**Hand-over note: student Mars rover**

I visited a university team that is entering a rover contest in a dry desert. They need one six-wheeled rover with an arm. It will be driven by radio from a closed trailer, so the driver sees only video and position data. There is no repeat order.

**What it has to do**
- Drive at 1 m/s on the flat and climb a 25° slope.
- Pass over a rock 150 mm high and 200 mm wide without touching it, and get over a 100 mm rock under one wheel.
- Pick objects up to 70 mm wide off the ground just ahead of its body.
- Carry 2 kg (20 N) at the arm's full reach, also when the rover stands on a 15° side slope.
- Clear dust from a solar panel without touching it.
- Run for one hour on a charge at a mean draw of 400 W.

**Limits**
- Under 50 kg ready to run; this is a contest rule.
- Through an 800 mm doorway, and no higher than 1.2 m with the arm parked.
- Fine sand and dust, sun, up to 40 °C. No rain.

**Safety**
- A stop button that anyone beside the rover can reach must cut every drive.
- If power or radio is lost, the arm must not drop its load and the rover must not run away downhill.

**Who makes it**
A small sheet-metal and machine shop makes the parts. With one rover to build, there will be no moulds, dies or casting patterns. Six students assemble it and repair it in the field with hand tools, so wheels, drives and battery must come off without stripping the body.

**Design reasoning**

**Loads taken from the brief**

I size everything for the full 50 kg, which is 490 N or 82 N a wheel.

- Slope: 490 N × sin 25° = 207 N. Over six wheels of 110 mm radius that is 3.8 N m each.
- Skid: at a friction of 0.7, an evenly loaded wheel slips at 0.7 × 82 N × 0.11 m = 6.3 N m.
- Bad ground: one wheel carries half the weight, 245 N, with 170 N of side friction.

**1. Skid steering, because of the doorway**

A steered 220 × 120 mm tyre sweeps a 251 mm circle. Outside a leg whose face is 207 mm from the middle, that makes the rover 2 × (207 + 251) = 916 mm wide. Fixed wheels give 674 mm and save the steering drives. The price is scrubbing: the wheelbase is 700 mm on a 554 mm track.

**2. Front bogies and sprung rear arms**

A full rocker-bogie needs a differential across the body, where the arm's base stands. I put the front and middle wheels of each side on a bogie that swings ±25°, and each rear wheel on a sprung trailing arm. A 100 mm rock under the front wheel turns the bogie by asin(100/354) = 16°. A steering damper calms the swing, and polyurethane buffers end it.

The rear shocks have 17 N/mm springs, pressed 5 mm at rest. They follow only about 15 mm of height difference between the rear wheels before one lifts.

The legs are 10 mm 7075 plate, laser-cut and slotted. Each turns on a 15 mm stainless pin in two sealed 6902 bearings, 37 mm apart. In the bad-ground case the outer bearing of a bogie sees (170 N × 232 mm + 245 N × 134 mm) / 37 mm = 1.95 kN upright. The side friction, 177 mm from the pivot along the rover, adds 0.8 kN level, so the sum is 2.1 kN against a static rating of about 2.2 kN. A trailing arm's pivot is higher, and there the same case gives (170 N × 334 mm + 245 N × 144 mm) / 37 mm = 2.5 kN upright and 1.0 kN level, or 2.7 kN; the shock's push eases it to about 2.4 kN. That is still over the rating, so before release the bearings of all four pivots must go 50 mm apart, on longer pins in deeper housings; that gives about 1.85 kN here and 1.6 kN on a bogie.

**3. Wheel drives that spare the motor's bearings**

Each wheel has a 42 mm planetary gearmotor of 100 W, 7 N m rated and 14 N m peak. At 110 rpm it gives 1.27 m/s. A turned housing reaches into the rim and carries a steel axle in two 6902 bearings behind a lip seal. The tyre's middle plane lies between them, so the motor's keyed shaft passes torque only. The tyres are foam-filled and cannot go flat.

**4. A shallow box with hard points**

The tub is folded from 2 mm 5052 sheet, 680 × 368 × 88 mm. Sheet that thin holds no useful thread, so an 8 mm rail inside each wall takes the screws of the bogie brackets, dampers and shocks. Two 8 mm bulkheads and a base plate carry the arm.

The belly is 268 mm up and the cross tube under it clears 218 mm. The motor covers are lower, but leave 208 mm between them.

**5. An arm that holds without power**

Linear actuators cannot easily give the shoulder the 190° it needs to reach the ground and fold back. Planetary drives alone would need brakes. Shoulder, elbow and wrist bend get single-start worms on throated bronze wheels; the base gets a bought self-locking right-angle gearmotor and a 5:1 spur pair. The shoulder worm's lead angle is 4.6°, below the friction angle of about 6°, and the other two are flatter.

Full reach is 394 + 150 + 264 = 808 mm from the shoulder to the fingertips.

| Axis | Needed | Available |
|---|---|---|
| Base, 15° slope | 41 × sin 15° = 11 N m | 3.5 N m × 5, less losses = 16 N m |
| Shoulder | 20 N × 0.808 m + about 25 for the arm = 41 N m | 3.4 N m × 40 × 0.41 = 56 N m |
| Elbow | 20 N × 0.414 m + about 6 = 14 N m | 2.1 N m × 40 × 0.38 = 32 N m |
| Wrist bend | 20 N × 0.264 m + about 2 = 7 N m | 0.6 N m × 40 × 0.37 = 8.9 N m |
| Tool roll | 20 N held 40 mm off axis = 0.8 N m | 1.2 N m × 3, less losses = 3 N m |

The arm's own weight is an estimate. The base spindle runs in two 7005 bearings, 46 mm between centres, so 41 N m puts 0.9 kN on each.

The upper arm and the forearm are pairs of 5 mm 6061 plates; the wrist link is a single 6 mm one. The forearm's plates stand 102 mm apart and straddle the upper arm, which is 94 mm over its plates. Dowels carry the torque from hub to plate: at the shoulder's 80 N m peak, two plates with two dowels each at 17 mm radius give 1.2 kN a dowel.

**6. Gripper and dust**

A lead screw drives two parallel linkages that open 80 mm. The nut's 700 N becomes about 119 N at the jaws (× 0.17) before friction. Holding 2 kg at a friction of 0.3 needs 33 N. The screw locks itself, and a ball thrust bearing keeps the closing force off the motor.

For the solar panel, a 76 mm ducted fan sits on the wrist. A brush would touch the glass.

**7. Sight, supply and stopping**

One camera pans and tilts on a mast, and a second looks along the fingers. The data and control radios have a mast of their own at the right rear; the video aerial stands beside the mast camera.

The 25.9 V, 20 Ah pack holds 518 Wh. There are two stop buttons in series, one on the rear wall and one in a box outside the side wall over the right front wheel. Either drops the contactor and cuts blower and servos. It also releases six relays that short the wheel motors. But a shorted motor holds only while it turns, so each wheel motor also has a spring-applied brake that closes at a stop and when power or radio is lost. It has to hold 6.3 N m at the wheel, the skid torque, since 3.8 N m would only just balance the 25° slope; 0.2 N m at the motor × 61 gives 12 N m. The six brakes weigh about 0.7 kg and, while released, take 30 W of the 400 W. Each is only 20 mm long, since it lengthens its motor cover by as much and more than 200 mm must stay free for the rock. Without power the rover can't be pushed and has to be carried. Firmware stops the drives and closes the brakes 0.5 s after the last radio command.

Three fans draw air through filters behind the front wall's holes, and it leaves by slots at the rear.

**8. Cables**

- Wheel leads leave by glands and follow the legs, with a bight for the swing.
- The arm's loom runs outside its left plates. A bight on the deck allows the base ±170°.
- A 190 mm loop lets the tool roll ±180°.

**Making, for one rover**

- Plates and sheet: laser-cut, then drilled, reamed or folded. Edges that hands meet are broken.
- Round housings, pins, axles, hubs and rims: turned from bar. The wheel drive's bearing seat and motor pilot are cut in one chucking.
- Worm cases: milled from the block, since a casting would need a pattern.
- Worms: 42CrMo4, hardened and polished on the thread, ground on the journals.
- Motor covers, blower holder, blower guard and finger tips: printed.
- Bought: gearmotors, worm wheels, bearings, tyres, dampers, shocks, servos, cameras, radios and battery.

**Assembly**

1. Build the arm's base, bulkheads and rails as one frame and lower it into the tub.
2. Fit belly cover, bogie carrier, side stop button and end walls, then boards and battery.
3. Lower in the rear cross tube. Fit legs, dampers and shocks, then the six bench-built drives and the wheels.
4. Fit the deck.
5. Ream the dowel holes through each hub and its plate together, and through the elbow block and the upper arm's plates, and mark the pairs. Build the arm from shoulder to gripper.
6. Fit both masts, tie the cables, close the hatch and test the stop circuit.

**Service**

- A wheel comes off with four screws; its drive then needs two for the motor cover and four more.
- The battery lies under a hatch with six screws and two straps with four. It charges in place.
- The belly cover opens the way to the base drive.

**Check against the brief**

| Target | Verdict |
|---|---|
| Under 50 kg | Not shown: 40 kg is an estimate without a parts list; the masses have to be added up, and the rover weighed |
| 800 mm doorway | Met, 674 mm |
| 1.2 m high | Met, 1.0 m at the aerial tips |
| 1 m/s | Met, 1.27 m/s at rated speed |
| 25° slope | Torque met, 3.8 of 7 N m; grip and tipping to be tested |
| Rock 150 × 200 mm | Open: the sizes fit on level ground, 218 × 208 mm, but only 4 mm stay free on either side, too little to steer by video. Motor housings 20 mm longer would leave 24 mm, at 714 mm overall |
| 100 mm rock under a wheel | To be tested; with the rock under one rear wheel the other hangs about 85 mm up. If the rover then sticks, the shocks need softer springs and more droop |
| Objects 70 mm wide | Met, 80 mm |
| Pick from the ground | Met with the jaws nearly shut: with the forearm plumb the tips are 13 mm up, and the shoulder's last 1.5° with a turn of the wrist lowers them by about 15 mm. Opening to 70 mm draws the tips back about 12 mm and leaves them 13 − 15 + 12 = 10 mm up, but swinging the forearm's lower end 10° toward the body lowers them by 128 × cos 10° + 78 × sin 10° − 128 = 12 mm; wide, flat objects are to be tested, and so are the small gaps left there between the elbow's motor and the lid and between the front wall and both the tool-roll motor and the blower's guard, once measured in the model |
| 2 kg at full reach, 15° slope | Met by calculation; the wrist has the least margin. With the arm out downhill and the centre of gravity even 0.4 m up, 41 + 392 N × 0.4 m × sin 15° = 82 N m tip the rover and 392 N × 0.277 m × cos 15° = 105 N m hold it |
| One hour at 400 W | Met, 400 of 518 Wh |
| Dust off the panel | To be tested |
| Sand, sun and 40 °C | To be tested, after a heat sum for the fan-cooled body |
| Stop button cuts every drive | The cut is met, the reach is missed on the left. The second button is 0.2 m behind the front of the right tyre, but from the left front wheel one has to walk round or reach 0.6 m across the rover. A third in series is needed over that wheel, and isn't in the model yet |
| Arm keeps its load | Base, shoulder, elbow, wrist bend and gripper lock themselves; the tool roll does not, and may turn under an off-centre load. To be tested, also under vibration; if the roll turns, its motor needs a brake |
| No running away | Met by calculation: with shorted motors alone the rover would creep on a steep slope, but the brakes hold 12 N m a wheel, and 25° asks 3.8 N m. To be tested |
| Field repair with hand tools | Met for a wheel with its drive, ten screws, and the battery, ten; pressed bearings and new dowelled arm plates need the workshop |

**Weak spots still open**

- Skid turns load the legs and pivot bearings hardest, and need a load test, once the bending of the slotted legs and their pins is worked out. The trailing arms' bearings are over their static rating if a rear wheel ever carries half the weight while it slides sideways, until they are moved apart.
- The blower's blades could take a finger, so both its mouths have a grille with 7 mm slots, 25 mm from the blades. The air that costs has to be measured.
- With the wrist bent right in, the tool-roll motor would meet the elbow case, or sooner the elbow's motor when the elbow is folded. Firmware stops the wrist short of that, by the angles from both joints' encoders.

design.py (build123d, millimetres) builds the pieces and their assembly, and ends with product, the parts list, where each made piece names the folder of its shop programs. Part 1 of 5:

FILE: design.py
"""Six-wheeled student Mars rover with a five-axis arm. x runs from the front wall to the rear, -y is the rover's left side."""

import math
from collections import defaultdict, namedtuple
from contextlib import contextmanager
from functools import cache, wraps

from build123d import *


# ---- Body
BODY_L, BODY_HALF = 680, 184
BELLY, TOP = 268, 356  # above the ground
SKIN, DECK_T, WALL_T = 2, 1.5, 6
RAIL_T, RAIL_H = 8, 46  # a rail inside each side wall takes the suspension's screws
BULKHEAD_X, BULKHEAD_T = (190, 343), 8
FLOOR, INNER, WALL_H = BELLY + SKIN, BODY_HALF - SKIN, TOP - BELLY - SKIN
RAIL_Y = INNER - RAIL_T
WALL_X = (WALL_T / 2, BODY_L - WALL_T / 2)
WALL_SCREW_Z, FLOOR_SCREW_Y = (288, 347), (-64, 64)
VENT_D, VENT_Y, VENT_Z = 64, (-128, 0, 128), 312
FAN_SIDE, FAN_PITCH, FAN_T, FILTER_T = 70, 61.5, 15, 2  # the frame of a 70 mm fan
PATCH_X, PATCH_Z = (BULKHEAD_X[1], 366), (320, 344)  # the four screws of the splice plate
GLAND_AT = ((130, 297), (392, 306))  # holes for M12 glands, EN 62444
HINGE_X, HINGE_Y = 210, (-110, 110)
HINGE_HOLE, HINGE_PITCH, LEAF_T, KNUCKLE_D = 8, 26, 0.8, 5
LID_GAP, LID_OPEN, MAGNET_X, MAGNET_NOTCH = 2.6, 80, 30, 6.5
HATCH_X, HATCH_GAP = BULKHEAD_X[1], 0.6  # the deck is parted over the rear bulkhead
DECK_SCREW_X, HATCH_SCREW_X = (236, 325), (385, 520, 650)
BELLY_OPENING, BULKHEAD_SCREW_Y = ((205, 328), (-166, 56)), (-164, -64, 64)  # under the arm's base drive
WINDOW = ((30, -96), (170, 0), (30, 96))
BASE_PLATE_Z, BASE_PLATE_T = 340, 8  # carries the arm and the camera mast
BASE_PLATE_Y, BASE_SCREW_Y = (-112, 158), (-96, -20, 60, 144)
ARM_ENTRY, AERIAL_ENTRY = (304, 78), (665, 158)  # where cables pass the deck
STOP_Y, SWITCH_Y = -70, 70  # 22.3 mm holes to IEC 60947-5-1
SIDE_STOP_AT, SIDE_STOP_EAR, SIDE_STOP_LEAD = (44, 324), 31, (0, 6)  # the second stop button, over the right front wheel
CHARGE_Y = 98  # a 16 mm hole for a GX16 socket

# ---- Electrics inside the body
BOARD_W, BOARD_L, BOARD_T = 64, 104, 1.6
BOARD_R, BOARD_INSET, BOARD_LIFT = 2, 4, 8
MOUNT_H, TRAY_T = 15, 1.5
DRIVER_AT = [(x, y) for x in (72, 144) for y in (-112, 0, 112)]
LOGIC_AT = [(392, -70), (392, 70)]
BRAKE_AT = (266, 8)  # on the belly cover, lying lengthwise
DRIVER_MOUNTS = [(108 + x, y) for x in (-36, 36) for y in (-128, 128)]
LOGIC_MOUNTS = [(392 + x, y) for x in (-14, 14) for y in (-86, 86)]
BATTERY, BATTERY_X, BATTERY_ROOM = (146, 266, 54), 537, 2.5
PAD_T, PAD_SQUEEZE = 3, 1  # the straps sink so far into the upper pad
STRAP_X, STRAP_Y, STRAP_W = (-45, 45), 152, 20
CONTACTOR_AT, FUSE_AT, FUSE_BOX_AT = (642, -130), (642, 124), (642, 0)
PACK_SOCKET_AT, UNIT_EARS = (664, 137), (26, 26, 44, 20)

# ---- Running gear
TYRE_D, TYRE_W, TYRE_Y = 220, 120, 277
LUGS, LUG_H, LUG_W = 16, 6, 10  # on each half of the tread
RIM_D, RIM_SEAT, RIM_RIB, RIM_LIP = 100, 92, 96, 3
BEAD, BEAD_W = 54, 10  # each bead lies between a lip and a rib of the rim
RIM_BACK, RIM_FACE = TYRE_Y - BEAD - RIM_LIP, TYRE_Y + BEAD + RIM_LIP
DISC_Y, DISC_T, RIM_PCD, HUB_PILOT = 318, 4, 46, 32
AXLE_Z = TYRE_D / 2
LEG_Y, LEG_T, LEG_W, SLOT_W = 197, 10, 34, 18  # the plates of bogies and trailing arms
LEG_RING, LEG_PCD = 66, 58
BOGIE_AT, BOGIE_HALF, BOGIE_APEX, BOGIE_SWING = (130, 232), 177, 8, 25
TRAIL_AT, REAR_AXLE_X, TRAIL_RANGE = (441, 334), 653, (-2, 18)
TRAIL_L = math.hypot(REAR_AXLE_X - TRAIL_AT[0], TRAIL_AT[1] - AXLE_Z)
TRAIL_ANGLE = math.degrees(math.atan2(AXLE_Z - TRAIL_AT[1], REAR_AXLE_X - TRAIL_AT[0]))
PIVOT_BEARING, PIVOT_SPREAD = (15, 28, 7), 37  # each leg's pin turns in two sealed 6902 bearings, so far apart
PIVOT_DEEP, PIVOT_BORE, PIVOT_PCD = PIVOT_SPREAD + PIVOT_BEARING[2], PIVOT_BEARING[0] + 0.02, 35.5
PIVOT_LIP, PIVOT_WAY = 24.5, 28.5  # the hole that holds the outer rings in, and the one that lets them pass
BRACKET_T, BRACKET_W = 10, 60
BRACKET_SCREWS = [(x, z) for x in (-17, 17) for z in (90, 110)]
STOP_R, STOP_ANGLE, STOP_PIN, BUFFER = 40, 47, 10, (18, 12)  # a bogie's two stop pins, below level from its pivot, and their buffers
DAMPER_EYE, DAMPER_EAR = (48, -24), (-24, 125)  # the rod end from the bogie's pivot, and the clamp's eye from the rod end
DAMPER_LEAN, DAMPER_Y, DAMPER_EYE_W, DAMPER_PIN = 26, 220, 9, 10
SHOCK_LEVER, SHOCK_L, SHOCK_Y = 122, 124, 222
SHOCK_EYE_W, SHOCK_PIN = 20, 12
SPRING_WIRE, SPRING_D, SPRING_COILS, SPRING_SEATS = 4, 32, 8, (32, 16)
SPRING_L = SHOCK_L - sum(SPRING_SEATS)
MOTOR_FACE, HOUSING_D, NOSE_END = 252, 50, 293
WHEEL_BEARING_Y, HUB_Y, HUB_END = (268, 284), 305, 324
COVER_END, COVER_EARS = 104, (0, 180)  # 208 mm stay free between the covers
WHEEL_BRAKE_L = 20

# ---- Arm
ARM_X, SHOULDER_BACK, SHOULDER_Z, UPPER_ARM = 262, 12, 458, 394  # the shoulder lies behind the base's axis
ARM_LEAN, FORE_LEAN = 20, 21
PLATE_T, UPPER_W = 5, 46
UPPER_INNER, FORE_INNER = 42, 51  # half the gap between a link's plates
UPPER_BLOCK, UPPER_BLOCK_T, CAP_BLOCK_T = 196, 15, 10
FORE_REAR, FORE_BEAM = -43, (66, 116)  # the forearm is cranked: its beam lies ahead of the elbow
FORE_BLOCKS, FORE_BLOCK_T, END_BLOCK_T = (-43, 62), 18, 12
WRIST_AT, WRIST_CASE_Y = (128, 78), -30  # from the elbow
CHEEK_Y, CHEEK_T = 61, 6  # the wrist link
ROLL_AT, ROLL_Y, ROLL_L, ROLL_SIDE = (-40, -116), -32, 42, 29  # the roll housing, from the wrist
TOOL_FACE, TOOL_PCD = 11.5, 31.5  # four M4 on the bolt circle of ISO 9409-1-31.5
ROLL_GEARS = dict(module=0.8, pinion=17, wheel=51)
ROLL_OFFSET = ROLL_GEARS["module"] * (ROLL_GEARS["pinion"] + ROLL_GEARS["wheel"]) / 2
BASE_GEARS = dict(module=1, pinion=20, wheel=100)
BASE_OFFSET = BASE_GEARS["module"] * (BASE_GEARS["pinion"] + BASE_GEARS["wheel"]) / 2
BASE_D, BASE_LOW, BASE_HIGH, BASE_PCD = 82, 338, 398, 100
SPINDLE_TOP, TURRET_T, TURRET_PCD, TURRET_ANGLE = 406, 10, 73, 49  # the screws stand clear of the shoulder's lids and shaft
LOOM_EAR = (-40, -33)  # the hole in the turret plate for the loom's tie
BASE_GEAR_Z, BASE_MOTOR_Z, BASE_SPIGOT = 316, 307, 66
BASE_MOTOR_FLOOR, BASE_MOTOR_BOSS, BASE_GRUB_Z = 4, (13, 2), 6
BASE_POSTS, BASE_DOWELS = ([(x, y) for x in (-31, 31) for y in ys] for ys in ((-64, -98), (-81,)))
BASE_MOTOR_HOLES = [(x, y) for x in (-35, 13) for y in (-15, 15)]
BLOWER_AT, BLOWER_Y, BLOWER_D, BLOWER_SCREWS = (-7, -90), 115, 80, (-8, 8)  # it blows solar panels clean
ESC_AT, ESC_TILT, ESC_SCREWS = (-62, -16), 66, (-32, 32)  # the blower's speed controller
WRIST_CAMERA_AT = 54

# ---- Gripper, along the tool from its flange
GRIP_HALF, GRIP_PLATE_T, GRIP_BLOCK_T = 22, 3, 8
GRIP_MOTOR, GRIP_THRUST, THRUST_BEARING = 64, 79, (8, 16, 5)
THRUST_BLOCK_T, COLLAR_T, SCREW_HUB, KEEPER_T, KEEPER_PCD = 10, 2, 11, 3, 25
GRIP_GRUB = GRIP_MOTOR + 9.3
THRUST_SEAT = THRUST_BEARING[1] + 0.05
CRANK_AT, FOLLOWER_OFF = (104, 22), (-6, 13)  # the fixed pins of a jaw's parallel linkage
LINK_L, LINK_T, LINK_Z = 46, 4, 17.5
LINK_SWING, LINK_BUSH = (-5, 52), 6
NUT_PIN, LEAD = 7.5, 1.25
LINK_MID = sum(LINK_SWING) / 2
CRANK_ARM = CRANK_AT[1] - NUT_PIN
NUT_AT = CRANK_AT[0] - CRANK_ARM * math.tan(math.radians(LINK_MID))
NUT_RANGE = [CRANK_AT[0] + CRANK_ARM * math.tan(math.radians(a - LINK_MID)) - NUT_AT for a in LINK_SWING]
GRIP_SCREWS = [(t, w) for t in (GRIP_BLOCK_T / 2, GRIP_MOTOR + 3, GRIP_THRUST + THRUST_BLOCK_T / 2) for w in (-16, 16)]

# ---- Masts
MAST_AT, MAST_D, MAST_WALL, MAST_Z = (265, 122), 30, 2, (413, 768)
PAN_POSE, PAN_Z, PAN_TOP, SERVO_Z = 69, 388, 408, 363
PAN_POSTS = [(x, y) for x in (-16, 16) for y in (-17, 17)]
YOKE_Z, YOKE_T, YOKE_Y, TILT_H = 771, 8, (-47, 38), 60
CAMERA, CRADLE_HALF, CAMERA_AERIAL = (84, 62, 56), 35.5, -82
SERVO_EARS = [(x, y) for x in (-34.85, 14.65) for y in (-5, 5)]  # the ears of a standard-size servo
SERVO_TOP, HORN_PCD = 17, 14
TILT_PIN, TILT_WASHER_T = 6, 0.8
AERIAL_AT, AERIAL_D, AERIAL_WALL, AERIAL_Z = (648, 214), 32, 1.5, (280, 818)
AERIAL_CLAMP_Z, CLAMP_HALF = (292, 334), 11
SADDLE_Z, SADDLE_HALF, GPS_Z = (748, 792), 21, 645

# ---- Gearmotors: diameter; lengths of gearbox, can and cap; shaft, its length and its key's (0: a flat); pilot, bolt circle and thread of the face
Motor = namedtuple("Motor", "d gear can cap shaft out key boss pcd m")
WHEEL_MOTOR = Motor(42, 50, 60, 8, 8, 20, 14, 25, 35, 4)
ARM_MOTOR = Motor(32, 30, 44, 16, 6, 16, 10, 16, 26, 3)
ROLL_MOTOR = Motor(28, 32, 34, 14, 6, 20, 10, 16, 22, 3)
SMALL_MOTOR = Motor(22, 22, 26, 6, 4, 16, 0, 12, 17, 2.5)
WRIST_MOTOR = SMALL_MOTOR._replace(gear=26, can=47)
MOTOR_KEY_W = {6: 2, 8: 3}  # by the shaft's diameter

# ---- Worm gear cases: the output axis is z, the worm lies along x above it, the motor is at +x and the foot at -x
# width: the wheel's face; half, wall, nose: the case; thrust: the worm's bearings; seat: the shaft under the wheel; key_l: the hubs' keys
Worm = namedtuple("Worm", "module teeth worm_d width pocket half wall nose thrust shaft seat key key_l bearing boss hub_pcd foot motor")
SHOULDER = Worm(module=1.6, teeth=40, worm_d=20, width=17, pocket=70, half=20, wall=7, nose=21, thrust=(12, 32, 10), shaft=17, seat=30, key=5, key_l=25,
                bearing=(17, 30, 7), boss=25, hub_pcd=34, foot=5, motor=ARM_MOTOR)
ELBOW = SHOULDER._replace(module=1.25, worm_d=18, width=14, pocket=55, wall=8)
WRIST = Worm(module=0.8, teeth=40, worm_d=12.8, width=9, pocket=37, half=16, wall=8, nose=16, thrust=(12, 24, 6), shaft=12, seat=12, key=4, key_l=16,
             bearing=(12, 24, 6), boss=20, hub_pcd=29, foot=4, motor=WRIST_MOTOR)
LID_T, LID_SCREWS = 3, (10, 170, 240, 300)
ADAPTER_L, GRUB_AT, KEY_L, ENCODER_T, HUB_T = 18, 7, 16, 7, 5
BEARING_PROUD, SHIM_T = 2, 0.5  # the worm's upper bearing centres the motor's adapter
WORM_PLAY, WORM_FIT = 0.08, 0.01  # backlash; the worm's journals are so much over their bearings' bores (m5)
WHEEL_FIT, WHEEL_KEY = 0.03, (8, 22)  # a large wheel is pressed on its seat (H7/p6) and keyed as well

AL6061, AL7075, AL5052, C45, STAINLESS = "aluminium 6061-T6", "aluminium 7075-T6", "aluminium 5052-H32", "steel C45", "stainless steel 303"
BRIGHT, GREY, WHITE, BLACK = "aluminium", "#77726b anodised aluminium", "white paint", "#1d1d1f anodised aluminium"
PITCH = {2.5: 0.45, 3: 0.5, 4: 0.7, 5: 0.8, 6: 1, 8: 1.25, 10: 1.5, 12: 1.75}
CLEAR = {2.5: 2.9, 3: 3.4, 4: 4.5, 5: 5.5, 6: 6.6, 8: 9}  # ISO 273, medium
UP, DOWN, EAST, WEST, NORTH, SOUTH = (0, 0, 1), (0, 0, -1), (1, 0, 0), (-1, 0, 0), (0, 1, 0), (0, -1, 0)
SIDES = {"left": -1, "right": 1}
SEAT_FIT, JOURNAL_FIT = 0.01, 0.005  # a bearing's seat is so much under its outer ring (M7), and its journal over its bore (k5)
SLIDE_FIT = 0.01  # a seat in which the outer ring has to slide is so much over it (H7)
DOWEL_D, DOWEL_L = 4, 10  # to ISO 2338
DOWEL_TIGHT, DOWEL_FREE = DOWEL_D - 0.01, DOWEL_D + 0.01  # a dowel is pressed into one piece, and the other slides onto it
END_CAPS = {12: (4, 16, 10), 17: (6, 25, 12), 25: (10, 30, 20)}  # by a shaft's diameter: its end's thread to DIN 332, the washer, the screw's length


def journal(bearing_size):
    return bearing_size[0] + JOURNAL_FIT


def polar(r, angle, at=(0, 0)):
    return at[0] + r * math.cos(math.radians(angle)), at[1] + r * math.sin(math.radians(angle))


def bolt_circle(pcd, count=4, start=45, at=(0, 0)):
    return [polar(pcd / 2, start + 360 * k / count, at) for k in range(count)]


def swung(point, angle, at=(0, 0)):
    return polar(point[1], angle + 90, polar(point[0], angle, at))


def frame(origin, z=UP, x=None):
    return Location(Plane(origin, x_dir=x or (NORTH if abs(z[0]) > 0.9 else EAST), z_dir=z))


DAMPER_LOW = (BOGIE_AT[0] + DAMPER_EYE[0], BOGIE_AT[1] + DAMPER_EYE[1])
DAMPER_AT = swung(DAMPER_EAR, -DAMPER_LEAN, DAMPER_LOW)
DAMPER_SCREWS = bolt_circle(28, 3, 90)
SHOCK_LOW = polar(SHOCK_LEVER, TRAIL_ANGLE, TRAIL_AT)
SHOCK_AT = (SHOCK_LOW[0] + math.sqrt(SHOCK_L**2 - (TRAIL_AT[1] - SHOCK_LOW[1]) ** 2), TRAIL_AT[1])
SHOCK_ANGLE = math.degrees(math.atan2(SHOCK_AT[1] - SHOCK_LOW[1], SHOCK_AT[0] - SHOCK_LOW[0]))


def damper_stroke(angle):
    """How far the rod has gone up through the damper when the bogie has turned by this angle."""
    eye = swung(DAMPER_EYE, angle, BOGIE_AT)
    return DAMPER_EAR[1] - math.sqrt(math.dist(eye, DAMPER_AT) ** 2 - DAMPER_EAR[0] ** 2)


def shock_stroke(angle):
    """How far the shock is pressed together when the trailing arm has risen by this angle."""
    return SHOCK_L - math.dist(polar(SHOCK_LEVER, TRAIL_ANGLE + angle, TRAIL_AT), SHOCK_AT)


def lead_angle(g):
    return math.degrees(math.asin(g.module / g.worm_d))


def worm_pitch(g):
    return math.pi * g.module / math.cos(math.radians(lead_angle(g)))


def wheel_r(g):
    return g.teeth * worm_pitch(g) / 2 / math.pi


def centres(g):
    return round(g.worm_d / 2 + wheel_r(g), 2)


def reach(g):
    return g.pocket / 2 + g.wall


def hub_half(g):
    """Half the room between the two output bearings."""
    return g.half - 7


def worm_relief(g):
    """The hole in the foot's plate, which holds the worm bearing's outer ring and clears the inner."""
    return {24: 17.5, 32: 23}[g.thrust[1]]


def foot_holes(g):
    return [(y, z) for y in (-g.pocket / 2, centres(g) + g.nose - 4.5) for z in (4.5 - g.half, g.half - 4.5)]


def adapter_holes(g):
    return [(x, y) for x in (4.5 - g.nose, g.nose - 4.5) for y in (3.5 - g.half, g.half - 3.5)]


def encoder_pcd(boss):
    return {20: 31, 25: 38, 38: 56}[boss]


# ---- Features. Each is noted with its piece, so that the machine programs take their sizes from here.
PIECES, MAKERS, FEATURES, NOTED = {}, {}, {}, {}


def piece(name, **entry):
    def register(make):
        @cache
        @wraps(make)
        def built():
            NOTED.clear()
            part = make()
            FEATURES[name] = dict(NOTED)
            threads = NOTED.get("threads", []) + [thread(False, h["tap"], h["at"], h["along"], h["tap_depth"], h.get("pitch"))
                                                  for h in NOTED.get("holes", []) if "tap" in h]
            if threads:
                entry["threads"] = threads
            return part

        built.name, PIECES[name], MAKERS[name] = name, entry, built
        return built

    return register


def made(name, material, finish=BRIGHT, **more):
    return piece(name, folder=name.lower().replace(" ", "_"), material=material, finish=finish, **more)


def bought(name, what, finish, grams, material="steel", **more):
    return piece(name, bought=what, finish=finish, grams=grams, material=material, **more)


def thread(male, d, start, along, length, pitch=None):
    return {"male": male, "d": d, "pitch": pitch or PITCH[d], "from": list(start), "to": list(Vector(start) + Vector(along) * length)}


def stud(d, start, along, length, pitch=None):
    NOTED.setdefault("threads", []).append(thread(True, d, start, along, length, pitch))


def plain(d, at, along, depth, through=True, **more):
    return dict(at=at, along=along, d=d, depth=depth, through=through, **more)


def clear(m, at, along, depth, sunk=False):
    return plain(CLEAR[m], at, along, depth, **({"countersink": round(2.24 * m, 2)} if sunk else {}))


def tapped(m, at, along, depth, through=False, pitch=None):
    step = pitch or PITCH[m]
    return plain(round(m - step + 0.01, 1), at, along, depth if through else depth + 3 * step, through, tap=m, tap_depth=depth,
                 **({"pitch": pitch} if pitch else {}))


def reamed(d, at, along, depth, through=True):
    return plain(round(2 * d - 1) / 2 if d > 13 else round(d - 0.2, 1), at, along, depth, through, ream=d, countersink=d + 0.8)


def down(kind, size, points, top, depth=None, **more):
    """Holes of one kind from the face at z = top; through to z = 0 unless a depth is given."""
    more |= {"through": True} if kind is tapped and depth is None else {}
    return [kind(size, (x, y, top), DOWN, depth or top, **more) for x, y in points]


def drill(*lists):
    tools = []
    for h in (h for holes in lists for h in holes):
        NOTED.setdefault("holes", []).append(h)
        r, deep = h.get("ream", h["d"]) / 2, h["depth"] + 0.6 * h["through"]
        mouth = h.get("tap", 2 * r) / 2
        sink = h.get("countersink", 2 * mouth) / 2
        side = [(sink, -0.6), *([(sink, 0), (mouth, sink - mouth)] if sink > mouth else [])]
        side += [(mouth, deep), (0, deep)] if h["through"] else [*([(mouth, h["tap_depth"]), (r, h["tap_depth"])] if "tap" in h else []), (r, deep),
            (0, deep + 0.6 * r)]
        section = Face(Wire.make_polygon([(x, 0, z) for x, z in [(0, -0.6), *side]]))
        tools.append(Solid.revolve(section, 360, Axis.Z).moved(frame(h["at"], h["along"])))
    add(tools, mode=Mode.SUBTRACT)


def plate(sketch, thickness):
    NOTED.update(outline=sketch.sketch.faces()[0], thickness=thickness, blank=extrude(sketch.sketch, amount=thickness, dir=UP))


def lathe(*corners):
    """A turned body about z from its half section: (diameter, z), with a chamfer as third number."""
    points = []
    for before, (d, z, *edge), after in zip(corners[-1:] + corners, corners, corners[1:] + corners[:1]):
        here = Vector(d / 2, z)
        points += [here + (Vector(n[0] / 2, n[1]) - here).normalized() * edge[0] for n in (before, after)] if edge else [here]
    NOTED["section"] = [(round(p.X, 4), round(p.Y, 4)) for p in points]
    revolve(Face(Wire.make_polygon([(p.X, 0, p.Y) for p in points])), Axis.Z)


def rod(d, z0, z1, at=(0, 0), mode=Mode.ADD):
    with Locations((*at, (z0 + z1) / 2)):
        Cylinder(d / 2, abs(z1 - z0), mode=mode)


def block(xs, ys, zs, mode=Mode.ADD):
    with Locations(tuple(sum(v) / 2 for v in (xs, ys, zs))):
        Box(*(abs(b - a) for a, b in (xs, ys, zs)), mode=mode)


def slab(w, h, r, height, at=(0, 0)):
    with BuildSketch(mode=Mode.PRIVATE) as s, Locations(at):
        RectangleRounded(w, h, r)
    extrude(s.sketch, amount=height, dir=UP)


def key_shape(x, z, w, length, height, mode=Mode.ADD):
    """A round-ended prism along z that rises toward +x."""
    with BuildSketch(Plane((x, 0, z), x_dir=UP, z_dir=EAST), mode=Mode.PRIVATE) as s:
        SlotOverall(length, w)
    extrude(s.sketch, amount=height, dir=EAST, mode=mode)


def panel(xs, ys, r=0, mode=Mode.ADD):
    with Locations((sum(xs) / 2, sum(ys) / 2)):
        w, h = abs(xs[1] - xs[0]), abs(ys[1] - ys[0])
        RectangleRounded(w, h, r, mode=mode) if r else Rectangle(w, h, mode=mode)


def discs(d, points, mode=Mode.SUBTRACT):
    with Locations(*points):
        Circle(d / 2, mode=mode)


def slot(a, b, width, mode=Mode.SUBTRACT):
    SlotCenterPoint(((a[0] + b[0]) / 2, (a[1] + b[1]) / 2), b, width, mode=mode)


def rounded(corners, mode=Mode.ADD):
    """A polygon through (x, y, corner radius)."""
    face = Face(Wire.make_polygon([c[:2] for c in corners]))
    for x, y, r in corners:
        if r:
            face = face.fillet_2d(r, [face.vertices().sort_by_distance((x, y, 0))[0]])
    add(face if face.normal_at().Z > 0 else -face, mode=mode)


def blend(sketch, near, r):
    fillet([sketch.vertices().sort_by_distance((*p, 0))[0] for p in near], r)


def folded(corners, t, width):
    """A strip of this width along y, bent through the (x, z) corners of its middle line; the inner radius is its thickness."""
    NOTED.update(fold=corners, thickness=t, width=width)
    line = Wire.make_polygon([(x, z) for x, z in corners], close=False)
    line = line.fillet_2d(1.5 * t, [line.vertices().sort_by_distance((*c, 0))[0] for c in corners[1:-1]])
    start = Plane(line @ 0, x_dir=UP, z_dir=line % 0)
    section = Face.make_rect(width, t, start)
    add(Solid.sweep(section, line).rotate(Axis.X, 90))


def tube(d, wall, length):
    NOTED.update(tube=(d, wall, length))
    rod(d, 0, length)
    if wall:
        rod(d - 2 * wall, 0, length, mode=Mode.SUBTRACT)


def key_depths(w):  # DIN 6885: in the shaft, in the hub
    return {2: (1.2, 1), 3: (1.8, 1.4), 4: (2.5, 1.8), 5: (3, 2.3), 6: (3.5, 2.8), 8: (4, 3.3)}[w]


def keyway(bore, w, z0, z1):
    top = bore / 2 + key_depths(w)[1]
    NOTED["keyway"] = dict(w=w, to=top, z=(z0, z1))
    block((0, top), (-w / 2, w / 2), (z0 - 1, z1 + 1), Mode.SUBTRACT)


def keyseat(d, w, length, z, floor=None):
    floor = d / 2 - key_depths(w)[0] if floor is None else floor
    NOTED.setdefault("keyseats", []).append(dict(d=d, w=w, length=length, z=z, floor=floor))
    key_shape(floor, z, w, length, d / 2 - floor + 0.5, Mode.SUBTRACT)


def fitted_key(d, end, length):
    """The key that a motor's shaft comes with."""
    w = MOTOR_KEY_W[d]
    key_shape(d / 2 - key_depths(w)[0], end - length / 2 - 0.5, w, length, w)


def teeth(module, count, z0, z1, backlash=0.12):
    """Cuts involute tooth spaces of 20 degrees; a tooth stands on +x."""
    NOTED["teeth"] = dict(module=module, teeth=count, z=(z0, z1), backlash=backlash)
    pitch, pressure = module * count / 2, math.radians(20)
    base, root, tip = pitch * math.cos(pressure), pitch - 1.25 * module, pitch + module + 0.2
    involute = lambda a: math.tan(a) - a
    half = lambda r: math.degrees((math.pi * module / 2 - backlash) / (2 * pitch) + involute(pressure) - involute(math.acos(min(base / r, 1))))
    low, step = max(base, root), 360 / count
    flank = [low, (2 * low + tip) / 3, tip]
    edges = []
    for a in (k * step for k in range(count)):
        edges += [Edge.make_three_point_arc(*(polar(r, a + s * half(r)) for r in flank)) for s in (-1, 1)]
        edges += [Edge.make_line(polar(tip, a - half(tip)), polar(tip, a + half(tip)))]
        edges += [Edge.make_three_point_arc(*(polar(root, b) for b in (a + half(low), a + step / 2, a + step - half(low))))]
        edges += [Edge.make_line(polar(root, a + s * half(low)), polar(low, a + s * half(low))) for s in (-1, 1) if low > root]
    spaces = Face(Wire.make_circle(tip + 2), [Wire(edges)]).translate((0, 0, z0 - 0.2))
    add(Solid.extrude(spaces, (0, 0, z1 - z0 + 0.4)), mode=Mode.SUBTRACT)


def hexagon(flats, z0, z1, mode=Mode.ADD):
    with BuildSketch(Plane.XY.offset(z0), mode=Mode.PRIVATE) as s:
        RegularPolygon(flats / 2, 6, major_radius=False)
    extrude(s.sketch, amount=z1 - z0, dir=UP, mode=mode)


# ---- Standard parts
CAP, BUTTON, SUNK, GRUB = "ISO4762", "ISO7380", "ISO10642", "ISO4026"
SCREW_NAMES = {CAP: "Cap screw", BUTTON: "Button screw", SUNK: "Countersunk screw", GRUB: "Set screw"}
CAP_HEAD = {2.5: (4.5, 2), 3: (5.5, 2.5), 4: (7, 3), 5: (8.5, 4), 6: (10, 5), 8: (13, 6)}
BUTTON_HEAD = {2.5: (4.7, 1.4, 1.5), 3: (5.7, 1.65, 2), 4: (7.6, 2.2, 2.5), 5: (9.5, 2.75, 3), 6: (10.5, 3.3, 4), 8: (14, 4.4, 5), 10: (17.5, 5.5, 6)}


@cache
def screw(kind, m, length):
    @piece(f"{SCREW_NAMES[kind]} M{m}x{length}", bought=f"{kind} M{m}x{length}", finish="blackened steel" if kind == GRUB else "stainless steel")
    def make_screw():
        tip = [(0, -length), (m, -length, m / 10)]
        with BuildPart() as p:
            if kind == CAP:
                lathe(*tip, (m, 0), (CAP_HEAD[m][0], 0), (CAP_HEAD[m][0], m, m / 10), (0, m))
                hexagon(CAP_HEAD[m][1], 0.45 * m, m, Mode.SUBTRACT)
            elif kind == BUTTON:
                d, h, key = BUTTON_HEAD[m]
                lathe(*tip, (m, 0), (d, 0), (d, 0.15 * h), (0.9 * d, 0.4 * h), (0.68 * d, 0.76 * h), (0.44 * d, h), (0, h))
                hexagon(key, 0.3 * h, h, Mode.SUBTRACT)
            elif kind == SUNK:
                lathe(*tip, (m, -0.62 * m), (2.24 * m, 0), (0, 0))
                hexagon(BUTTON_HEAD[m][2], -0.44 * m, 0, Mode.SUBTRACT)
            else:
                lathe(*tip, (m, 0), (0, 0))
                hexagon(m / 2, -0.39 * m, 0, Mode.SUBTRACT)
        return p.part

    return make_screw


@cache
def nut(m):
    """M3 and M4 nuts lock by a nylon ring."""
    standard, flats, high, overall = {3: ("ISO10511 M3", 5.5, 2.4, 4), 4: ("ISO10511 M4", 7, 3.2, 5), 12: ("ISO4035 M12x1.5", 18, 6, 6)}[m]

    @piece(f"Nut M{m}", bought=standard, finish="stainless steel")
    def make_nut():
        with BuildPart() as p:
            hexagon(flats, 0, high)
            rod(flats - 0.4, 0, overall)
            rod(m, 0, overall, mode=Mode.SUBTRACT)
        return p.part

    return make_nut


WASHERS = {(4, 16): (4.3, 1.2), (6, 18): (6.4, 1.6), (6, 25): (6.4, 1.5), (8, 24): (8.4, 2), (10, 30): (10.5, 2.5)}  # bore and thickness


@cache
def washer(m, d):
    bore, t = WASHERS[m, d]

    @bought(f"Large washer M{m}x{d}", f"large or penny washer {'ISO7093 ' * (d == 3 * m)}M{m}, {d} x {t}, zinc steel", "zinc steel",
            round((d * d - bore * bore) * t * 0.0062, 1))
    def make_washer():
        with BuildPart() as p:
            lathe((bore, 0), (d, 0), (d, t), (bore, t))
        return p.part

    return make_washer


DEEP_GROOVE = {(15, 28, 7): 6902, (17, 30, 7): 6903, (12, 24, 6): 6901}
ANGULAR = {(12, 24, 6): 7901, (12, 32, 10): 7201, (20, 37, 9): 7904, (25, 47, 12): 7005}  # in opposed pairs, for thrust


@cache
def bearing(size, angular):
    """Outer and inner ring of a sealed ball bearing."""
    (bore, d, w), number = size, (ANGULAR if angular else DEEP_GROOVE)[size]
    split = bore + 0.32 * (d - bore)
    ridge = lambda gap: [(split + 2 * gap + rise, w / 2 + k * (w / 5 + gap)) for rise, k in ((0, -1), (2, -1), (2, 1), (0, 1))] * angular

    def what(share):
        if not angular:
            return dict(bought=f"BEARING {number}")
        return dict(bought=f"angular contact ball bearing {number}, {bore} x {d} x {w}, sealed",
                    grams=round(share * (d * d - bore * bore) * w * 0.004), material="bearing steel 100Cr6")

    @piece(f"Bearing {number} outer ring", finish="steel", **what(0.65))
    def make_outer_ring():
        with BuildPart() as p:
            lathe((d, 0, 0.3), (d, w, 0.3), (d - (split - bore), w), (d - (split - bore), w - 0.3), (split + 0.1, w - 0.3), *ridge(0.05)[::-1],
                  (split + 0.1, 0.3), (d - (split - bore), 0.3), (d - (split - bore), 0))
        return p.part

    @piece(f"Bearing {number} inner ring", finish="steel", **what(0.35))
    def make_inner_ring():
        with BuildPart() as p:
            lathe((bore, 0, 0.3), (split, 0), *ridge(0), (split, w), (bore, w, 0.3))
        return p.part

    return make_outer_ring, make_inner_ring


@cache
def shim(d):
    bore = {24: 17, 32: 22}[d]

    @bought(f"Shim {bore}x{d}", f"shim ring DIN 988 {bore} x {d} x {SHIM_T}, from a set of 0.1 to 1 in steps of 0.05", "steel",
            round((d * d - bore * bore) * SHIM_T * 0.0062, 1))
    def make_shim():  # chosen at assembly, so that the worm turns freely with 0 to 0.05 of end play
        with BuildPart() as p:
            lathe((bore, 0), (d, 0), (d, SHIM_T), (bore, SHIM_T))
        return p.part

    return make_shim


@cache
def key(w, length, form):
    high = min(w, 7)

    @bought(f"Key {w}x{length}", f"parallel key DIN 6885 {form} {w} x {high} x {length}", "steel", round(w * high * length * 0.0074, 1), C45)
    def make_key():
        with BuildPart() as p:
            if form == "A":
                key_shape(0, 0, w, length, high)
            else:
                block((0, high), (-w / 2, w / 2), (-length / 2, length / 2))
        return p.part

    return make_key


@piece("Locating dowel", bought=f"ISO2338 {DOWEL_D}x{DOWEL_L}", finish="steel")
def make_locating_dowel():
    with BuildPart() as p:
        lathe((0, 0), (DOWEL_D, 0, 0.4), (DOWEL_D, DOWEL_L, 0.4), (0, DOWEL_L))
    return p.part


@cache
def standoff(m, length):
    flats, tail = {3: (5.5, 6), 4: (7, 8)}[m]

    @bought(f"Standoff M{m}x{length}", f"brass pillar M{m}, {length} long with a {tail} mm stud, {flats} across flats", "nickel",
            round(flats * flats * length * 0.0068, 1), "brass")
    def make_standoff():
        with BuildPart() as p:
            hexagon(flats, 0, length)
            rod(m, -tail, 0)
            stud(m, (0, 0, 0), DOWN, tail)
            drill(down(tapped, m, [(0, 0)], length, 2.5 * m))
        return p.part

    return make_standoff


@cache
def gearmotor(name, s, rating, grams, brake=0):
    """Gearbox, motor, end cap and shaft of a planetary gearmotor; the face is z = 0 and the shaft points up.
    A brake of the given length lies between motor and end cap."""
    what = f"planetary gear motor {s.d} mm, 24 V, {rating}"

    @bought(f"{name} motor gearbox", what, "#3a3a3c blackened steel", round(0.48 * grams))
    def make_gearbox():
        with BuildPart() as p:
            lathe((0, -s.gear), (s.d, -s.gear, 0.4), (s.d, 0, 0.4), (s.boss, 0), (s.boss, 2), (s.shaft + 0.2, 2), (s.shaft + 0.2, -6), (0, -6))
            drill(down(tapped, s.m, bolt_circle(s.pcd, 4, 0), 0, 2 * s.m))
        return p.part

    @bought(f"{name} motor", what, "nickel", round(0.46 * grams))
    def make_motor():
        with BuildPart() as p:
            a, b = -s.gear - s.can, -s.gear
            lathe((0, a), (s.d - 1, a), (s.d - 1, a + 0.2 * s.can), (s.d - 0.2, a + 0.2 * s.can), (s.d - 0.2, b - 0.2 * s.can),
                  (s.d - 1, b - 0.2 * s.can), (s.d - 1, b), (0, b))
        return p.part

    @bought(f"{name} motor end cap", what, "black plastic", round(0.04 * grams), "pa6")
    def make_end_cap():
        with BuildPart() as p:
            end = -s.gear - s.can - brake - s.cap
            lathe((0, end), (s.d - 0.6, end, 1.2), (s.d - 0.6, end + s.cap), (0, end + s.cap))
            if s.d == SMALL_MOTOR.d:  # the keyed socket for the leads opens to the side on the short cap, and to the rear on the others
                block((s.d / 2 - 5, s.d / 2), (-4, 4), (end + 1.5, end + 5), Mode.SUBTRACT)
            else:
                block((-5, 5), (-2, 2), (end, end + 4), Mode.SUBTRACT)
        return p.part

    @bought(f"{name} motor shaft", what, "steel", round(0.006 * s.shaft**2 * (s.out + 6), 1), C45)
    def make_shaft():
        with BuildPart() as p:
            lathe((0, -6), (s.shaft, -6), (s.shaft, s.out, 0.4), (0, s.out))
            if s.key:
                fitted_key(s.shaft, s.out, s.key)
            else:
                block((s.shaft / 2 - 0.5, s.shaft), (-s.shaft, s.shaft), (4, s.out), Mode.SUBTRACT)
        return p.part

    if not brake:
        return make_gearbox, make_motor, make_end_cap, make_shaft

    @bought(f"{name} motor brake", what, "blackened steel", 120)
    def make_brake():
        with BuildPart() as p:
            high = -s.gear - s.can
            lathe((0, high - brake), (s.d - 0.4, high - brake, 0.4), (s.d - 0.4, high, 0.4), (0, high))
        return p.part

    return make_gearbox, make_motor, make_brake, make_end_cap, make_shaft


@cache
def encoder(boss):
    """Stator and magnet ring of a through-bore absolute encoder."""
    what, pcd = f"absolute magnetic ring encoder, bore {boss}, 12 bit, 5 V", encoder_pcd(boss)

    @bought(f"Encoder {boss} stator", what, "black plastic", boss // 2, "pa6")
    def make_stator():
        with BuildPart() as p:
            lathe((boss + 5.6, 0), (pcd + 6.4, 0), (pcd + 6.4, ENCODER_T, 0.5), (boss + 5.6, ENCODER_T))
            drill(down(clear, 3, bolt_circle(pcd, 2, 90), ENCODER_T))
        return p.part

    @bought(f"Encoder {boss} ring", what, "steel", boss // 3)
    def make_ring():
        with BuildPart() as p:
            lathe((boss + 0.04, 0.6), (boss + 4.6, 0.6), (boss + 4.6, 5.6), (boss + 0.04, 5.6))
        return p.part

    return make_stator, make_ring


# ---- Body
def mirrored(points):
    return [(x, s * y) for x, y in points for s in (-1, 1)]


def rail_screws():
    """Thread and place (x, z) of each screw that goes through a side wall into its rail."""
    return [*((5, (BOGIE_AT[0] + x, BOGIE_AT[1] + z)) for x, z in BRACKET_SCREWS),
            *((4, (DAMPER_AT[0] + x, DAMPER_AT[1] + z)) for x, z in DAMPER_SCREWS),
            (6, DAMPER_AT), *((4, (PATCH_X[1], z)) for z in PATCH_Z), (8, SHOCK_AT)]


STRAP_SCREWS = mirrored([(BATTERY_X + x, STRAP_Y) for x in STRAP_X])
UNIT_SCREWS = [(x, y + s * ear) for (x, y), ear in zip((CONTACTOR_AT, FUSE_AT, FUSE_BOX_AT, PACK_SOCKET_AT), UNIT_EARS) for s in (-1, 1)]
CLAMP_SCREWS = [(AERIAL_AT[0] + s * CLAMP_HALF, z) for z in AERIAL_CLAMP_Z for s in (-1, 1)]
SIDE_STOP_SCREWS = [(SIDE_STOP_AT[0] + s * SIDE_STOP_EAR, SIDE_STOP_AT[1]) for s in (-1, 1)]
BULKHEAD_SCREWS = [(x, y) for x in BULKHEAD_X for y in BULKHEAD_SCREW_Y]
TRAIL_SCREWS = bolt_circle(PIVOT_PCD, at=TRAIL_AT)
HINGE_SCREWS = [(HINGE_HOLE, s * HINGE_PITCH / 2) for s in (-1, 1)]


@made("Tub", AL5052)
def make_tub():
    side, high = BODY_HALF - SKIN / 2, TOP - BELLY
    wall = lambda s, x, z: ((s * BODY_HALF, BODY_L / 2 - x, z - BELLY), (-s, 0, 0), SKIN)
    floor = lambda points: [(y, BODY_L / 2 - x) for x, y in points]
    with BuildPart() as p:
        folded([(-side, high), (-side, SKIN / 2), (side, SKIN / 2), (side, high)], SKIN, BODY_L)
        with BuildSketch(mode=Mode.PRIVATE) as opening:
            panel(BELLY_OPENING[1], [BODY_L / 2 - x for x in BELLY_OPENING[0]], 10)
        extrude(opening.sketch, amount=SKIN, dir=UP, mode=Mode.SUBTRACT)
        NOTED["openings"] = opening.sketch.faces()
        for s in (-1, 1):
            drill([clear(m, *wall(s, *at)) for m, at in rail_screws()], [clear(4, *wall(s, PATCH_X[0], z)) for z in PATCH_Z],
                  [clear(3, *wall(s, x, z)) for x in WALL_X for z in WALL_SCREW_Z], [plain(12.3, *wall(s, *at)) for at in GLAND_AT],
                  [plain(PIVOT_WAY, *wall(s, *TRAIL_AT))], [clear(4, *wall(s, *at)) for at in TRAIL_SCREWS])
        drill([clear(5, *wall(1, *at)) for at in CLAMP_SCREWS], [clear(4, *wall(1, *at)) for at in SIDE_STOP_SCREWS],
              [plain(10, *wall(1, SIDE_STOP_AT[0], SIDE_STOP_AT[1] + SIDE_STOP_LEAD[1]))], down(clear, 3, floor((x, y) for x in WALL_X for y in FLOOR_SCREW_Y), SKIN),
              down(clear, 4, floor(BULKHEAD_SCREWS + DRIVER_MOUNTS + LOGIC_MOUNTS + UNIT_SCREWS), SKIN), down(plain, 5.4, floor(STRAP_SCREWS), SKIN))
    return p.part


@made("Belly cover", AL5052)
def make_belly_cover():  # it carries the brake board, and the base's motor and gears come out behind it
    with BuildPart() as p:
        with BuildSketch(mode=Mode.PRIVATE) as s:
            panel((BULKHEAD_X[0] - 9, BULKHEAD_X[1] + 9), (BULKHEAD_SCREW_Y[0] - 9, BULKHEAD_SCREW_Y[-1] + 9), 9)
        plate(s, SKIN)
        drill(down(clear, 4, BULKHEAD_SCREWS, SKIN), down(plain, 4.2, BRAKE_POSTS, SKIN))
    return p.part


def end_wall_outline():
    rounded([(-INNER, 0, SKIN + 0.5), (INNER, 0, SKIN + 0.5), (INNER, WALL_H, 0), (-INNER, WALL_H, 0)])


def end_wall_threads():
    return [tapped(3, (s * INNER, z - FLOOR, WALL_T / 2), (-s, 0, 0), 8) for s in (-1, 1)
            for z in WALL_SCREW_Z] + [tapped(3, (y, 0, WALL_T / 2), NORTH, 8) for y in FLOOR_SCREW_Y]


FAN_SCREWS = [(x * FAN_PITCH / 2, y * FAN_PITCH / 2) for x in (-1, 1) for y in (-1, 1)]


@made("Front wall", AL6061)
def make_front_wall():
    with BuildPart() as p:
        with BuildSketch(mode=Mode.PRIVATE) as s:
            end_wall_outline()
            discs(VENT_D, [(y, VENT_Z - FLOOR) for y in VENT_Y])
        plate(s, WALL_T)
        drill(end_wall_threads(), down(clear, 3, [(y + a, VENT_Z - FLOOR + b) for y in VENT_Y for a, b in FAN_SCREWS], WALL_T, sunk=True))
    return p.part


@made("Rear wall", AL6061)
def make_rear_wall():
    with BuildPart() as p:
        with BuildSketch(mode=Mode.PRIVATE) as s:
            end_wall_outline()
            discs(22.3, [(y, VENT_Z - FLOOR) for y in (STOP_Y, SWITCH_Y)])
            discs(16.2, [(CHARGE_Y, VENT_Z - FLOOR)])
            for y in (-160, -144, -128, -112, -32, -16, 0, 16, 32, 128, 144, 160):  # air outlets
                slot((y, 20), (y, WALL_H - 20), 7)
        plate(s, WALL_T)
        drill(end_wall_threads())
    return p.part


@made("Side rail", AL6061)
def make_side_rail():  # countersunk on both faces, so that it serves either side
    low = TOP - RAIL_H
    at = lambda points: [(x, z - low) for x, z in points]
    with BuildPart() as p:
        with BuildSketch(mode=Mode.PRIVATE) as s:
            panel((WALL_T + 0.5, BODY_L - WALL_T - 0.5), (0, RAIL_H))
            discs(28, at(GLAND_AT[1:]))
            discs(PIVOT_WAY, at([TRAIL_AT]))
            panel((MAGNET_X - 5, MAGNET_X + 5), (RAIL_H - MAGNET_NOTCH, RAIL_H + 1), mode=Mode.SUBTRACT)
            for a, b in ((32, 44), (266, 310), (482, 520), (556, 578)):
                slot((a, 20), (b, 20), 24)
        plate(s, RAIL_T)
        front = at((BULKHEAD_X[0], z) for z in PATCH_Z)
        drill(*(down(tapped, m, at([spot]), RAIL_T) for m, spot in rail_screws()), down(clear, 4, at(TRAIL_SCREWS), RAIL_T),
              down(clear, 4, at((PATCH_X[0], z) for z in PATCH_Z), RAIL_T), down(clear, 5, at(CLAMP_SCREWS[2:]), RAIL_T),
              down(tapped, 4, at(SIDE_STOP_SCREWS), RAIL_T),
              down(clear, 4, front, RAIL_T, sunk=True), [clear(4, (*spot, 0), UP, RAIL_T, sunk=True) for spot in front],
              [tapped(3, (x, RAIL_H, RAIL_T / 2), SOUTH, 8) for x in DECK_SCREW_X + HATCH_SCREW_X])
    return p.part


@made("Bulkhead", AL6061)
def make_bulkhead():
    with BuildPart() as p:
        with BuildSketch(mode=Mode.PRIVATE) as s:
            panel((-RAIL_Y, RAIL_Y), (0, WALL_H))
            for span in ((-156, -74), (-54, 54), (74, 156)):
                panel(span, (10, 62), 10, Mode.SUBTRACT)
        plate(s, BULKHEAD_T)
        drill([tapped(4, (k * RAIL_Y, z - FLOOR, BULKHEAD_T / 2), (-k, 0, 0), 11) for k in (-1, 1) for z in PATCH_Z],
              [tapped(4, (y, 0, BULKHEAD_T / 2), NORTH, 10) for y in BULKHEAD_SCREW_Y],
              down(clear, 4, [(y, BASE_PLATE_Z + BASE_PLATE_T / 2 - FLOOR) for y in BASE_SCREW_Y], BULKHEAD_T))
    return p.part


@made("Splice plate", AL6061)
def make_splice_plate():
    with BuildPart() as p:
        with BuildSketch(mode=Mode.PRIVATE) as s:
            panel((PATCH_X[0] - 9, PATCH_X[1] + 9), (PATCH_Z[0] - 9, PATCH_Z[1] + 9), 6)
        plate(s, 4)
        drill(down(clear, 4, [(x, z) for x in PATCH_X for z in PATCH_Z], 4))
    return p.part


PAN_WINDOW = (MAST_AT[0] - 11, MAST_AT[0] + 31), (MAST_AT[1] - 11, MAST_AT[1] + 11)


@made("Base plate", AL6061)
def make_base_plate():
    front, rear = BULKHEAD_X[0] + BULKHEAD_T / 2, BULKHEAD_X[1] - BULKHEAD_T / 2
    with BuildPart() as p:
        with BuildSketch(mode=Mode.PRIVATE) as s:
            panel((front, rear), BASE_PLATE_Y)
            discs(BASE_SPIGOT - 0.6, [(ARM_X, 0)])
            panel((ARM_X - 20, ARM_X + 20), (-102, -66), 6, Mode.SUBTRACT)
            panel(*PAN_WINDOW, 1, Mode.SUBTRACT)
            panel((214, 320), (63, 93), 12, Mode.SUBTRACT)
        plate(s, BASE_PLATE_T)
        rod(BASE_SPIGOT, 0, BASE_PLATE_T, (ARM_X, 0), Mode.SUBTRACT)  # bored true to the dowels, which sets the gears' centre distance
        posts = [(MAST_AT[0] + x, MAST_AT[1] + y) for x, y in PAN_POSTS]
        drill([tapped(4, (x, y, BASE_PLATE_T / 2), way, 10) for x, way in ((front, EAST), (rear, WEST)) for y in BASE_SCREW_Y],
              down(clear, 6, bolt_circle(BASE_PCD, 6, 0, (ARM_X, 0)), BASE_PLATE_T),
              down(tapped, 5, [(ARM_X + x, y) for x, y in BASE_POSTS], BASE_PLATE_T),
              down(reamed, DOWEL_FREE, [(ARM_X + x, y) for x, y in BASE_DOWELS], BASE_PLATE_T),
              down(tapped, 4, posts, BASE_PLATE_T), down(tapped, 3, [swung(at, 180, MAST_AT) for at in SERVO_EARS], BASE_PLATE_T))
    return p.part


@made("Deck", AL5052, WHITE)
def make_deck():
    with BuildPart() as p:
        with BuildSketch(mode=Mode.PRIVATE) as s:
            panel((HINGE_X + LID_GAP, HATCH_X - HATCH_GAP / 2), (-BODY_HALF, BODY_HALF), 2)
            discs(BASE_D + 2, [(ARM_X, 0)])
            discs(30, [ARM_ENTRY])
            panel((MAST_AT[0] - 23, MAST_AT[0] + 48), (MAST_AT[1] - 23, MAST_AT[1] + 23), 4, Mode.SUBTRACT)
        plate(s, DECK_T)
        drill(down(clear, 3, mirrored([(x, INNER - RAIL_T / 2) for x in DECK_SCREW_X]) + [(HINGE_X + a, y + b)
            for y in HINGE_Y for a, b in HINGE_SCREWS], DECK_T))
    return p.part


@made("Hatch", AL5052, WHITE)
def make_hatch():  # over battery, fuses and logic boards; the aerial lead's grommet slips out of its slot
    x, y = AERIAL_ENTRY
    with BuildPart() as p:
        with BuildSketch(mode=Mode.PRIVATE) as s:
            panel((HATCH_X + HATCH_GAP / 2, BODY_L), (-BODY_HALF, BODY_HALF), 2)
            discs(12, [AERIAL_ENTRY])
            panel((x, BODY_L + 1), (y - 4.5, y + 4.5), mode=Mode.SUBTRACT)
        plate(s, DECK_T)
        drill(down(clear, 3, mirrored([(x, INNER - RAIL_T / 2) for x in HATCH_SCREW_X]), DECK_T))
    return p.part


@made("Lid", AL5052, WHITE)
def make_lid():
    with BuildPart() as p:
        with BuildSketch(mode=Mode.PRIVATE) as s:
            panel((-2, HINGE_X - LID_GAP), (-BODY_HALF, BODY_HALF), 2)
            rounded([(*at, 2) for at in WINDOW], Mode.SUBTRACT)
        plate(s, DECK_T)
        drill(down(clear, 3, [(HINGE_X - a, y + b) for y in HINGE_Y for a, b in HINGE_SCREWS], DECK_T))
    return p.part


@made("Window", "acrylic", "#6f747a plastic")
def make_window():
    with BuildPart() as p:
        with BuildSketch(mode=Mode.PRIVATE) as s:
            rounded([(*at, 2) for at in WINDOW])
            offset(amount=8)
        plate(s, 2)
    return p.part


def hinge_leaf(knuckles, pin):
    with BuildPart() as p:
        block((KNUCKLE_D / 2 + 0.2, 12.5), (-20, 20), (0, LEAF_T))
        for span in knuckles:
            block((0, 4), span, (0, LEAF_T))
            with Locations((0, sum(span) / 2, KNUCKLE_D / 2)):
                Cylinder(KNUCKLE_D / 2, span[1] - span[0], rotation=(90, 0, 0))
        with Locations((0, 0, KNUCKLE_D / 2)):
            Cylinder(1.5 if pin else 1.52, 40, rotation=(90, 0, 0), mode=Mode.ADD if pin else Mode.SUBTRACT)
        drill(down(clear, 3, HINGE_SCREWS, LEAF_T))
    return p.part


HINGE = "torque hinge 40 x 25, stainless, 0.35 N m"  # the pair holds twice the lid's weight at any angle


@bought("Hinge fixed leaf", HINGE, "stainless steel", 8)
def make_hinge_fixed_leaf():
    return hinge_leaf([(-20, -7.1), (7.1, 20)], True)


@bought("Hinge moving leaf", HINGE, "stainless steel", 4)
def make_hinge_moving_leaf():
    return hinge_leaf([(-7, 7)], False)

@piece("Magnet", bought="MAGNET 6x3", finish="nickel")
def make_magnet():
    with BuildPart() as p:
        lathe((0, 0), (6, 0, 0.15), (6, 3, 0.15), (0, 3))
    return p.part


def blades(count, hub, tip, z, chord, lean):
    for k in range(count):
        with Locations(Rot(0, 0, 360 * k / count) * Pos((hub + tip) / 4 - 0.5, 0, z) * Rot(lean, 0, 0)):
            Box((tip - hub) / 2 + 1, chord, 1)


FAN = "axial fan 70 x 70 x 15 with brushless motor, 12 V 2 W"


@bought("Fan frame", FAN, "black plastic", 32, "pbt")
def make_fan_frame():
    with BuildPart() as p:
        slab(FAN_SIDE, FAN_SIDE, 4, FAN_T)
        rod(66, 0, FAN_T, mode=Mode.SUBTRACT)
        rod(30, FAN_T - 2.5, FAN_T)
        block((-34, 34), (-2, 2), (FAN_T - 2.5, FAN_T))
        block((-2, 2), (-34, 34), (FAN_T - 2.5, FAN_T))
        rod(3, 4, FAN_T)
        drill(down(plain, 3.5, FAN_SCREWS, FAN_T))
    return p.part


@bought("Fan rotor", FAN, "black plastic", 20, "pbt")
def make_fan_rotor():
    with BuildPart() as p:
        lathe((0, 1), (30, 1, 1), (30, FAN_T - 2.6), (3.1, FAN_T - 2.6), (3.1, 3.9), (0, 3.9))
        blades(7, 29, 62, 6.5, 14, 38)
    return p.part


@bought("Fan filter", "dust filter for a 70 mm fan, nylon mesh in a frame", "black plastic", 4, "pa6")
def make_fan_filter():
    with BuildPart() as p:
        slab(FAN_SIDE, FAN_SIDE, 4, FILTER_T)
        rod(VENT_D, 0.5, FILTER_T, mode=Mode.SUBTRACT)
        drill(down(clear, 3, FAN_SCREWS, FILTER_T))
    return p.part


@bought("Cable gland", "cable gland M12 x 1.5, nickel-plated brass", "nickel", 14, "brass")
def make_cable_gland():
    with BuildPart() as p:
        lathe((8.6, -9), (12, -9, 0.6), (12, 5), (15, 5), (15, 14, 2), (8.6, 14))
        hexagon(15, 0, 3.5)
        rod(8.6, -9, 14, mode=Mode.SUBTRACT)
        stud(12, (0, 0, 0), DOWN, 9, 1.5)
    return p.part


@cache
def grommet(d):
    @bought(f"Grommet {d}", f"rubber grommet for a {d} mm hole, {DECK_T} mm panel", "black rubber", d / 8, "rubber", flexible=True)
    def make_grommet():
        with BuildPart() as p:
            lathe((d - 3, -1.5), (d + 3, -1.5, 0.5), (d + 3, 0), (d, 0), (d, DECK_T), (d + 3, DECK_T), (d + 3, DECK_T + 1.5, 0.5),
                  (d - 3, DECK_T + 1.5))
        return p.part

    return make_grommet


# ---- Electrics inside the body
BOARD_HOLES = [(x * (BOARD_W / 2 - BOARD_INSET), y * (BOARD_L / 2 - BOARD_INSET)) for x in (-1, 1) for y in (-1, 1)]
BRAKE_POSTS = [swung(at, 90, BRAKE_AT) for at in BOARD_HOLES]


def board_posts(boards):
    return [(x + a, y + b) for x, y in boards for a, b in BOARD_HOLES]


def tray(boards, mounts):
    xs, ys = zip(*boards)
    with BuildPart() as p:
        with BuildSketch(mode=Mode.PRIVATE) as s:
            panel((min(xs) - 36, max(xs) + 36), (min(ys) - 56, max(ys) + 56), 5)
        plate(s, TRAY_T)
        drill(down(plain, 4.2, board_posts(boards), TRAY_T), down(clear, 4, mounts, TRAY_T))
    return p.part


@made("Driver tray", AL5052)
def make_driver_tray():
    return tray(DRIVER_AT, DRIVER_MOUNTS)


@made("Logic tray", AL5052)
def make_logic_tray():
    return tray(LOGIC_AT, LOGIC_MOUNTS)


def bare_board():
    with BuildPart() as p:
        slab(BOARD_W, BOARD_L, BOARD_R, BOARD_T)
        drill(down(plain, 3.2, BOARD_HOLES, BOARD_T))
    return p.part


@made("Driver board", "FR4", "green")
def make_driver_board():
    return bare_board()


@made("Power board", "FR4", "green")
def make_power_board():
    return bare_board()


@made("Controller board", "FR4", "green")
def make_controller_board():
    return bare_board()


@made("Brake board", "FR4", "green")
def make_brake_board():
    return bare_board()


@piece("Board standoff", bought=f"STANDOFF M3x{BOARD_LIFT}", finish="zinc steel")
def make_board_standoff():
    with BuildPart() as p:
        lathe((3, 0), (4.2, 0), (4.2, BOARD_LIFT), (3, BOARD_LIFT))
    return p.part


@bought("Rubber mount", "rubber buffer mount 15 x 15 M4, two tapped holes", "black rubber", 7, "steel plates bonded to rubber")
def make_rubber_mount():
    with BuildPart() as p:
        lathe((0, 0), (15, 0), (15, 1.5), (14, 2.5), (14, MOUNT_H - 2.5), (15, MOUNT_H - 1.5), (15, MOUNT_H), (0, MOUNT_H))
        drill([dict(tapped(4, (0, 0, z), way, 5.2), depth=5.5) for z, way in ((0, UP), (MOUNT_H, DOWN))])
    return p.part


@bought("Battery", "lithium-polymer battery pack 25.9 V 20 Ah, 60 A, with protection board, thermistor, XT90 lead and fused 10 A charging lead", "blue plastic", 3900,
        "cells in shrink wrap")
def make_battery():
    with BuildPart() as p:
        Box(*BATTERY, align=(Align.CENTER, Align.CENTER, Align.MIN))
        fillet(p.edges(), 4)
    return p.part


@bought("Battery pad", f"self-adhesive foam mat, {PAD_T} mm", "black foam", 6, "foam")
def make_battery_pad():
    with BuildPart() as p:
        slab(BATTERY[0] - 8, BATTERY[1] - 8, 4, PAD_T)
    return p.part


@made("Battery tray", AL5052)
def make_battery_tray():
    side = BATTERY[0] / 2 + BATTERY_ROOM + TRAY_T / 2
    with BuildPart() as p:
        folded([(-side, 16), (-side, TRAY_T / 2), (side, TRAY_T / 2), (side, 16)], TRAY_T, 2 * STRAP_Y + 20)
        drill(down(clear, 4, mirrored([(x, STRAP_Y) for x in STRAP_X]), TRAY_T))
    return p.part


@made("Battery strap", AL5052)
def make_battery_strap():
    side, low, end = BATTERY[1] / 2 + BATTERY_ROOM + TRAY_T / 2, TRAY_T / 2, STRAP_Y + 9
    high = BATTERY[2] + 2 * PAD_T - PAD_SQUEEZE + TRAY_T / 2
    with BuildPart() as p:
        folded([(-end, low), (-side, low), (-side, high), (side, high), (side, low), (end, low)], TRAY_T, STRAP_W)
        drill(down(clear, 4, [(-STRAP_Y, 0), (STRAP_Y, 0)], TRAY_T))
    return p.part


def floor_unit(ear, wide, high, terminals):
    with BuildPart() as p:
        slab(26, 2 * ear + 12, 5, 3)
        slab(wide, 2 * ear - 16, 2, high)
        for at in terminals:
            rod(6, high, high + 6, at)
        drill(down(clear, 4, [(0, -ear), (0, ear)], 3))
    return p.part


@bought("Contactor", "contactor 24 V coil, 80 A DC, with coil diode", "black plastic", 180, "pa6")
def make_contactor():
    return floor_unit(UNIT_EARS[0], 28, 44, mirrored([(-7, 10), (7, 10)]))


@bought("Main fuse", "bolt-down fuse 60 A 58 V in its holder", "black plastic", 55, "pa6")
def make_main_fuse():
    return floor_unit(UNIT_EARS[1], 28, 20, mirrored([(0, 10)]))


@bought("Branch fuse box", "blade fuse box, 8 ways (six fuses of 25 A, one of 3 A, one way spare), 100 A bus, with return bar", "black plastic", 150, "pa6")
def make_branch_fuse_box():
    return floor_unit(UNIT_EARS[2], 48, 20, mirrored([(-16, 6), (-16, 17), (-16, 28), (-2, 28), (14, 22)]))


@bought("Pack socket", "XT90 panel socket on a foot, 90 A", "yellow plastic", 16, "pa6")
def make_pack_socket():
    with BuildPart() as p:
        slab(14, 2 * UNIT_EARS[3] + 12, 5, 3)
        slab(14, 25, 2, 24)
        block((-5, 5), (-10.5, 10.5), (14, 24), Mode.SUBTRACT)
        drill(down(clear, 4, mirrored([(0, UNIT_EARS[3])]), 3))
    return p.part


@bought("Pack plug", "XT90 plug, 90 A", "yellow plastic", 9, "pa6")
def make_pack_plug():
    with BuildPart() as p:
        block((-5, 5), (-10.5, 10.5), (14, 24))
        block((-5.5, 5.5), (-11.5, 11.5), (24, 42))
    return p.part
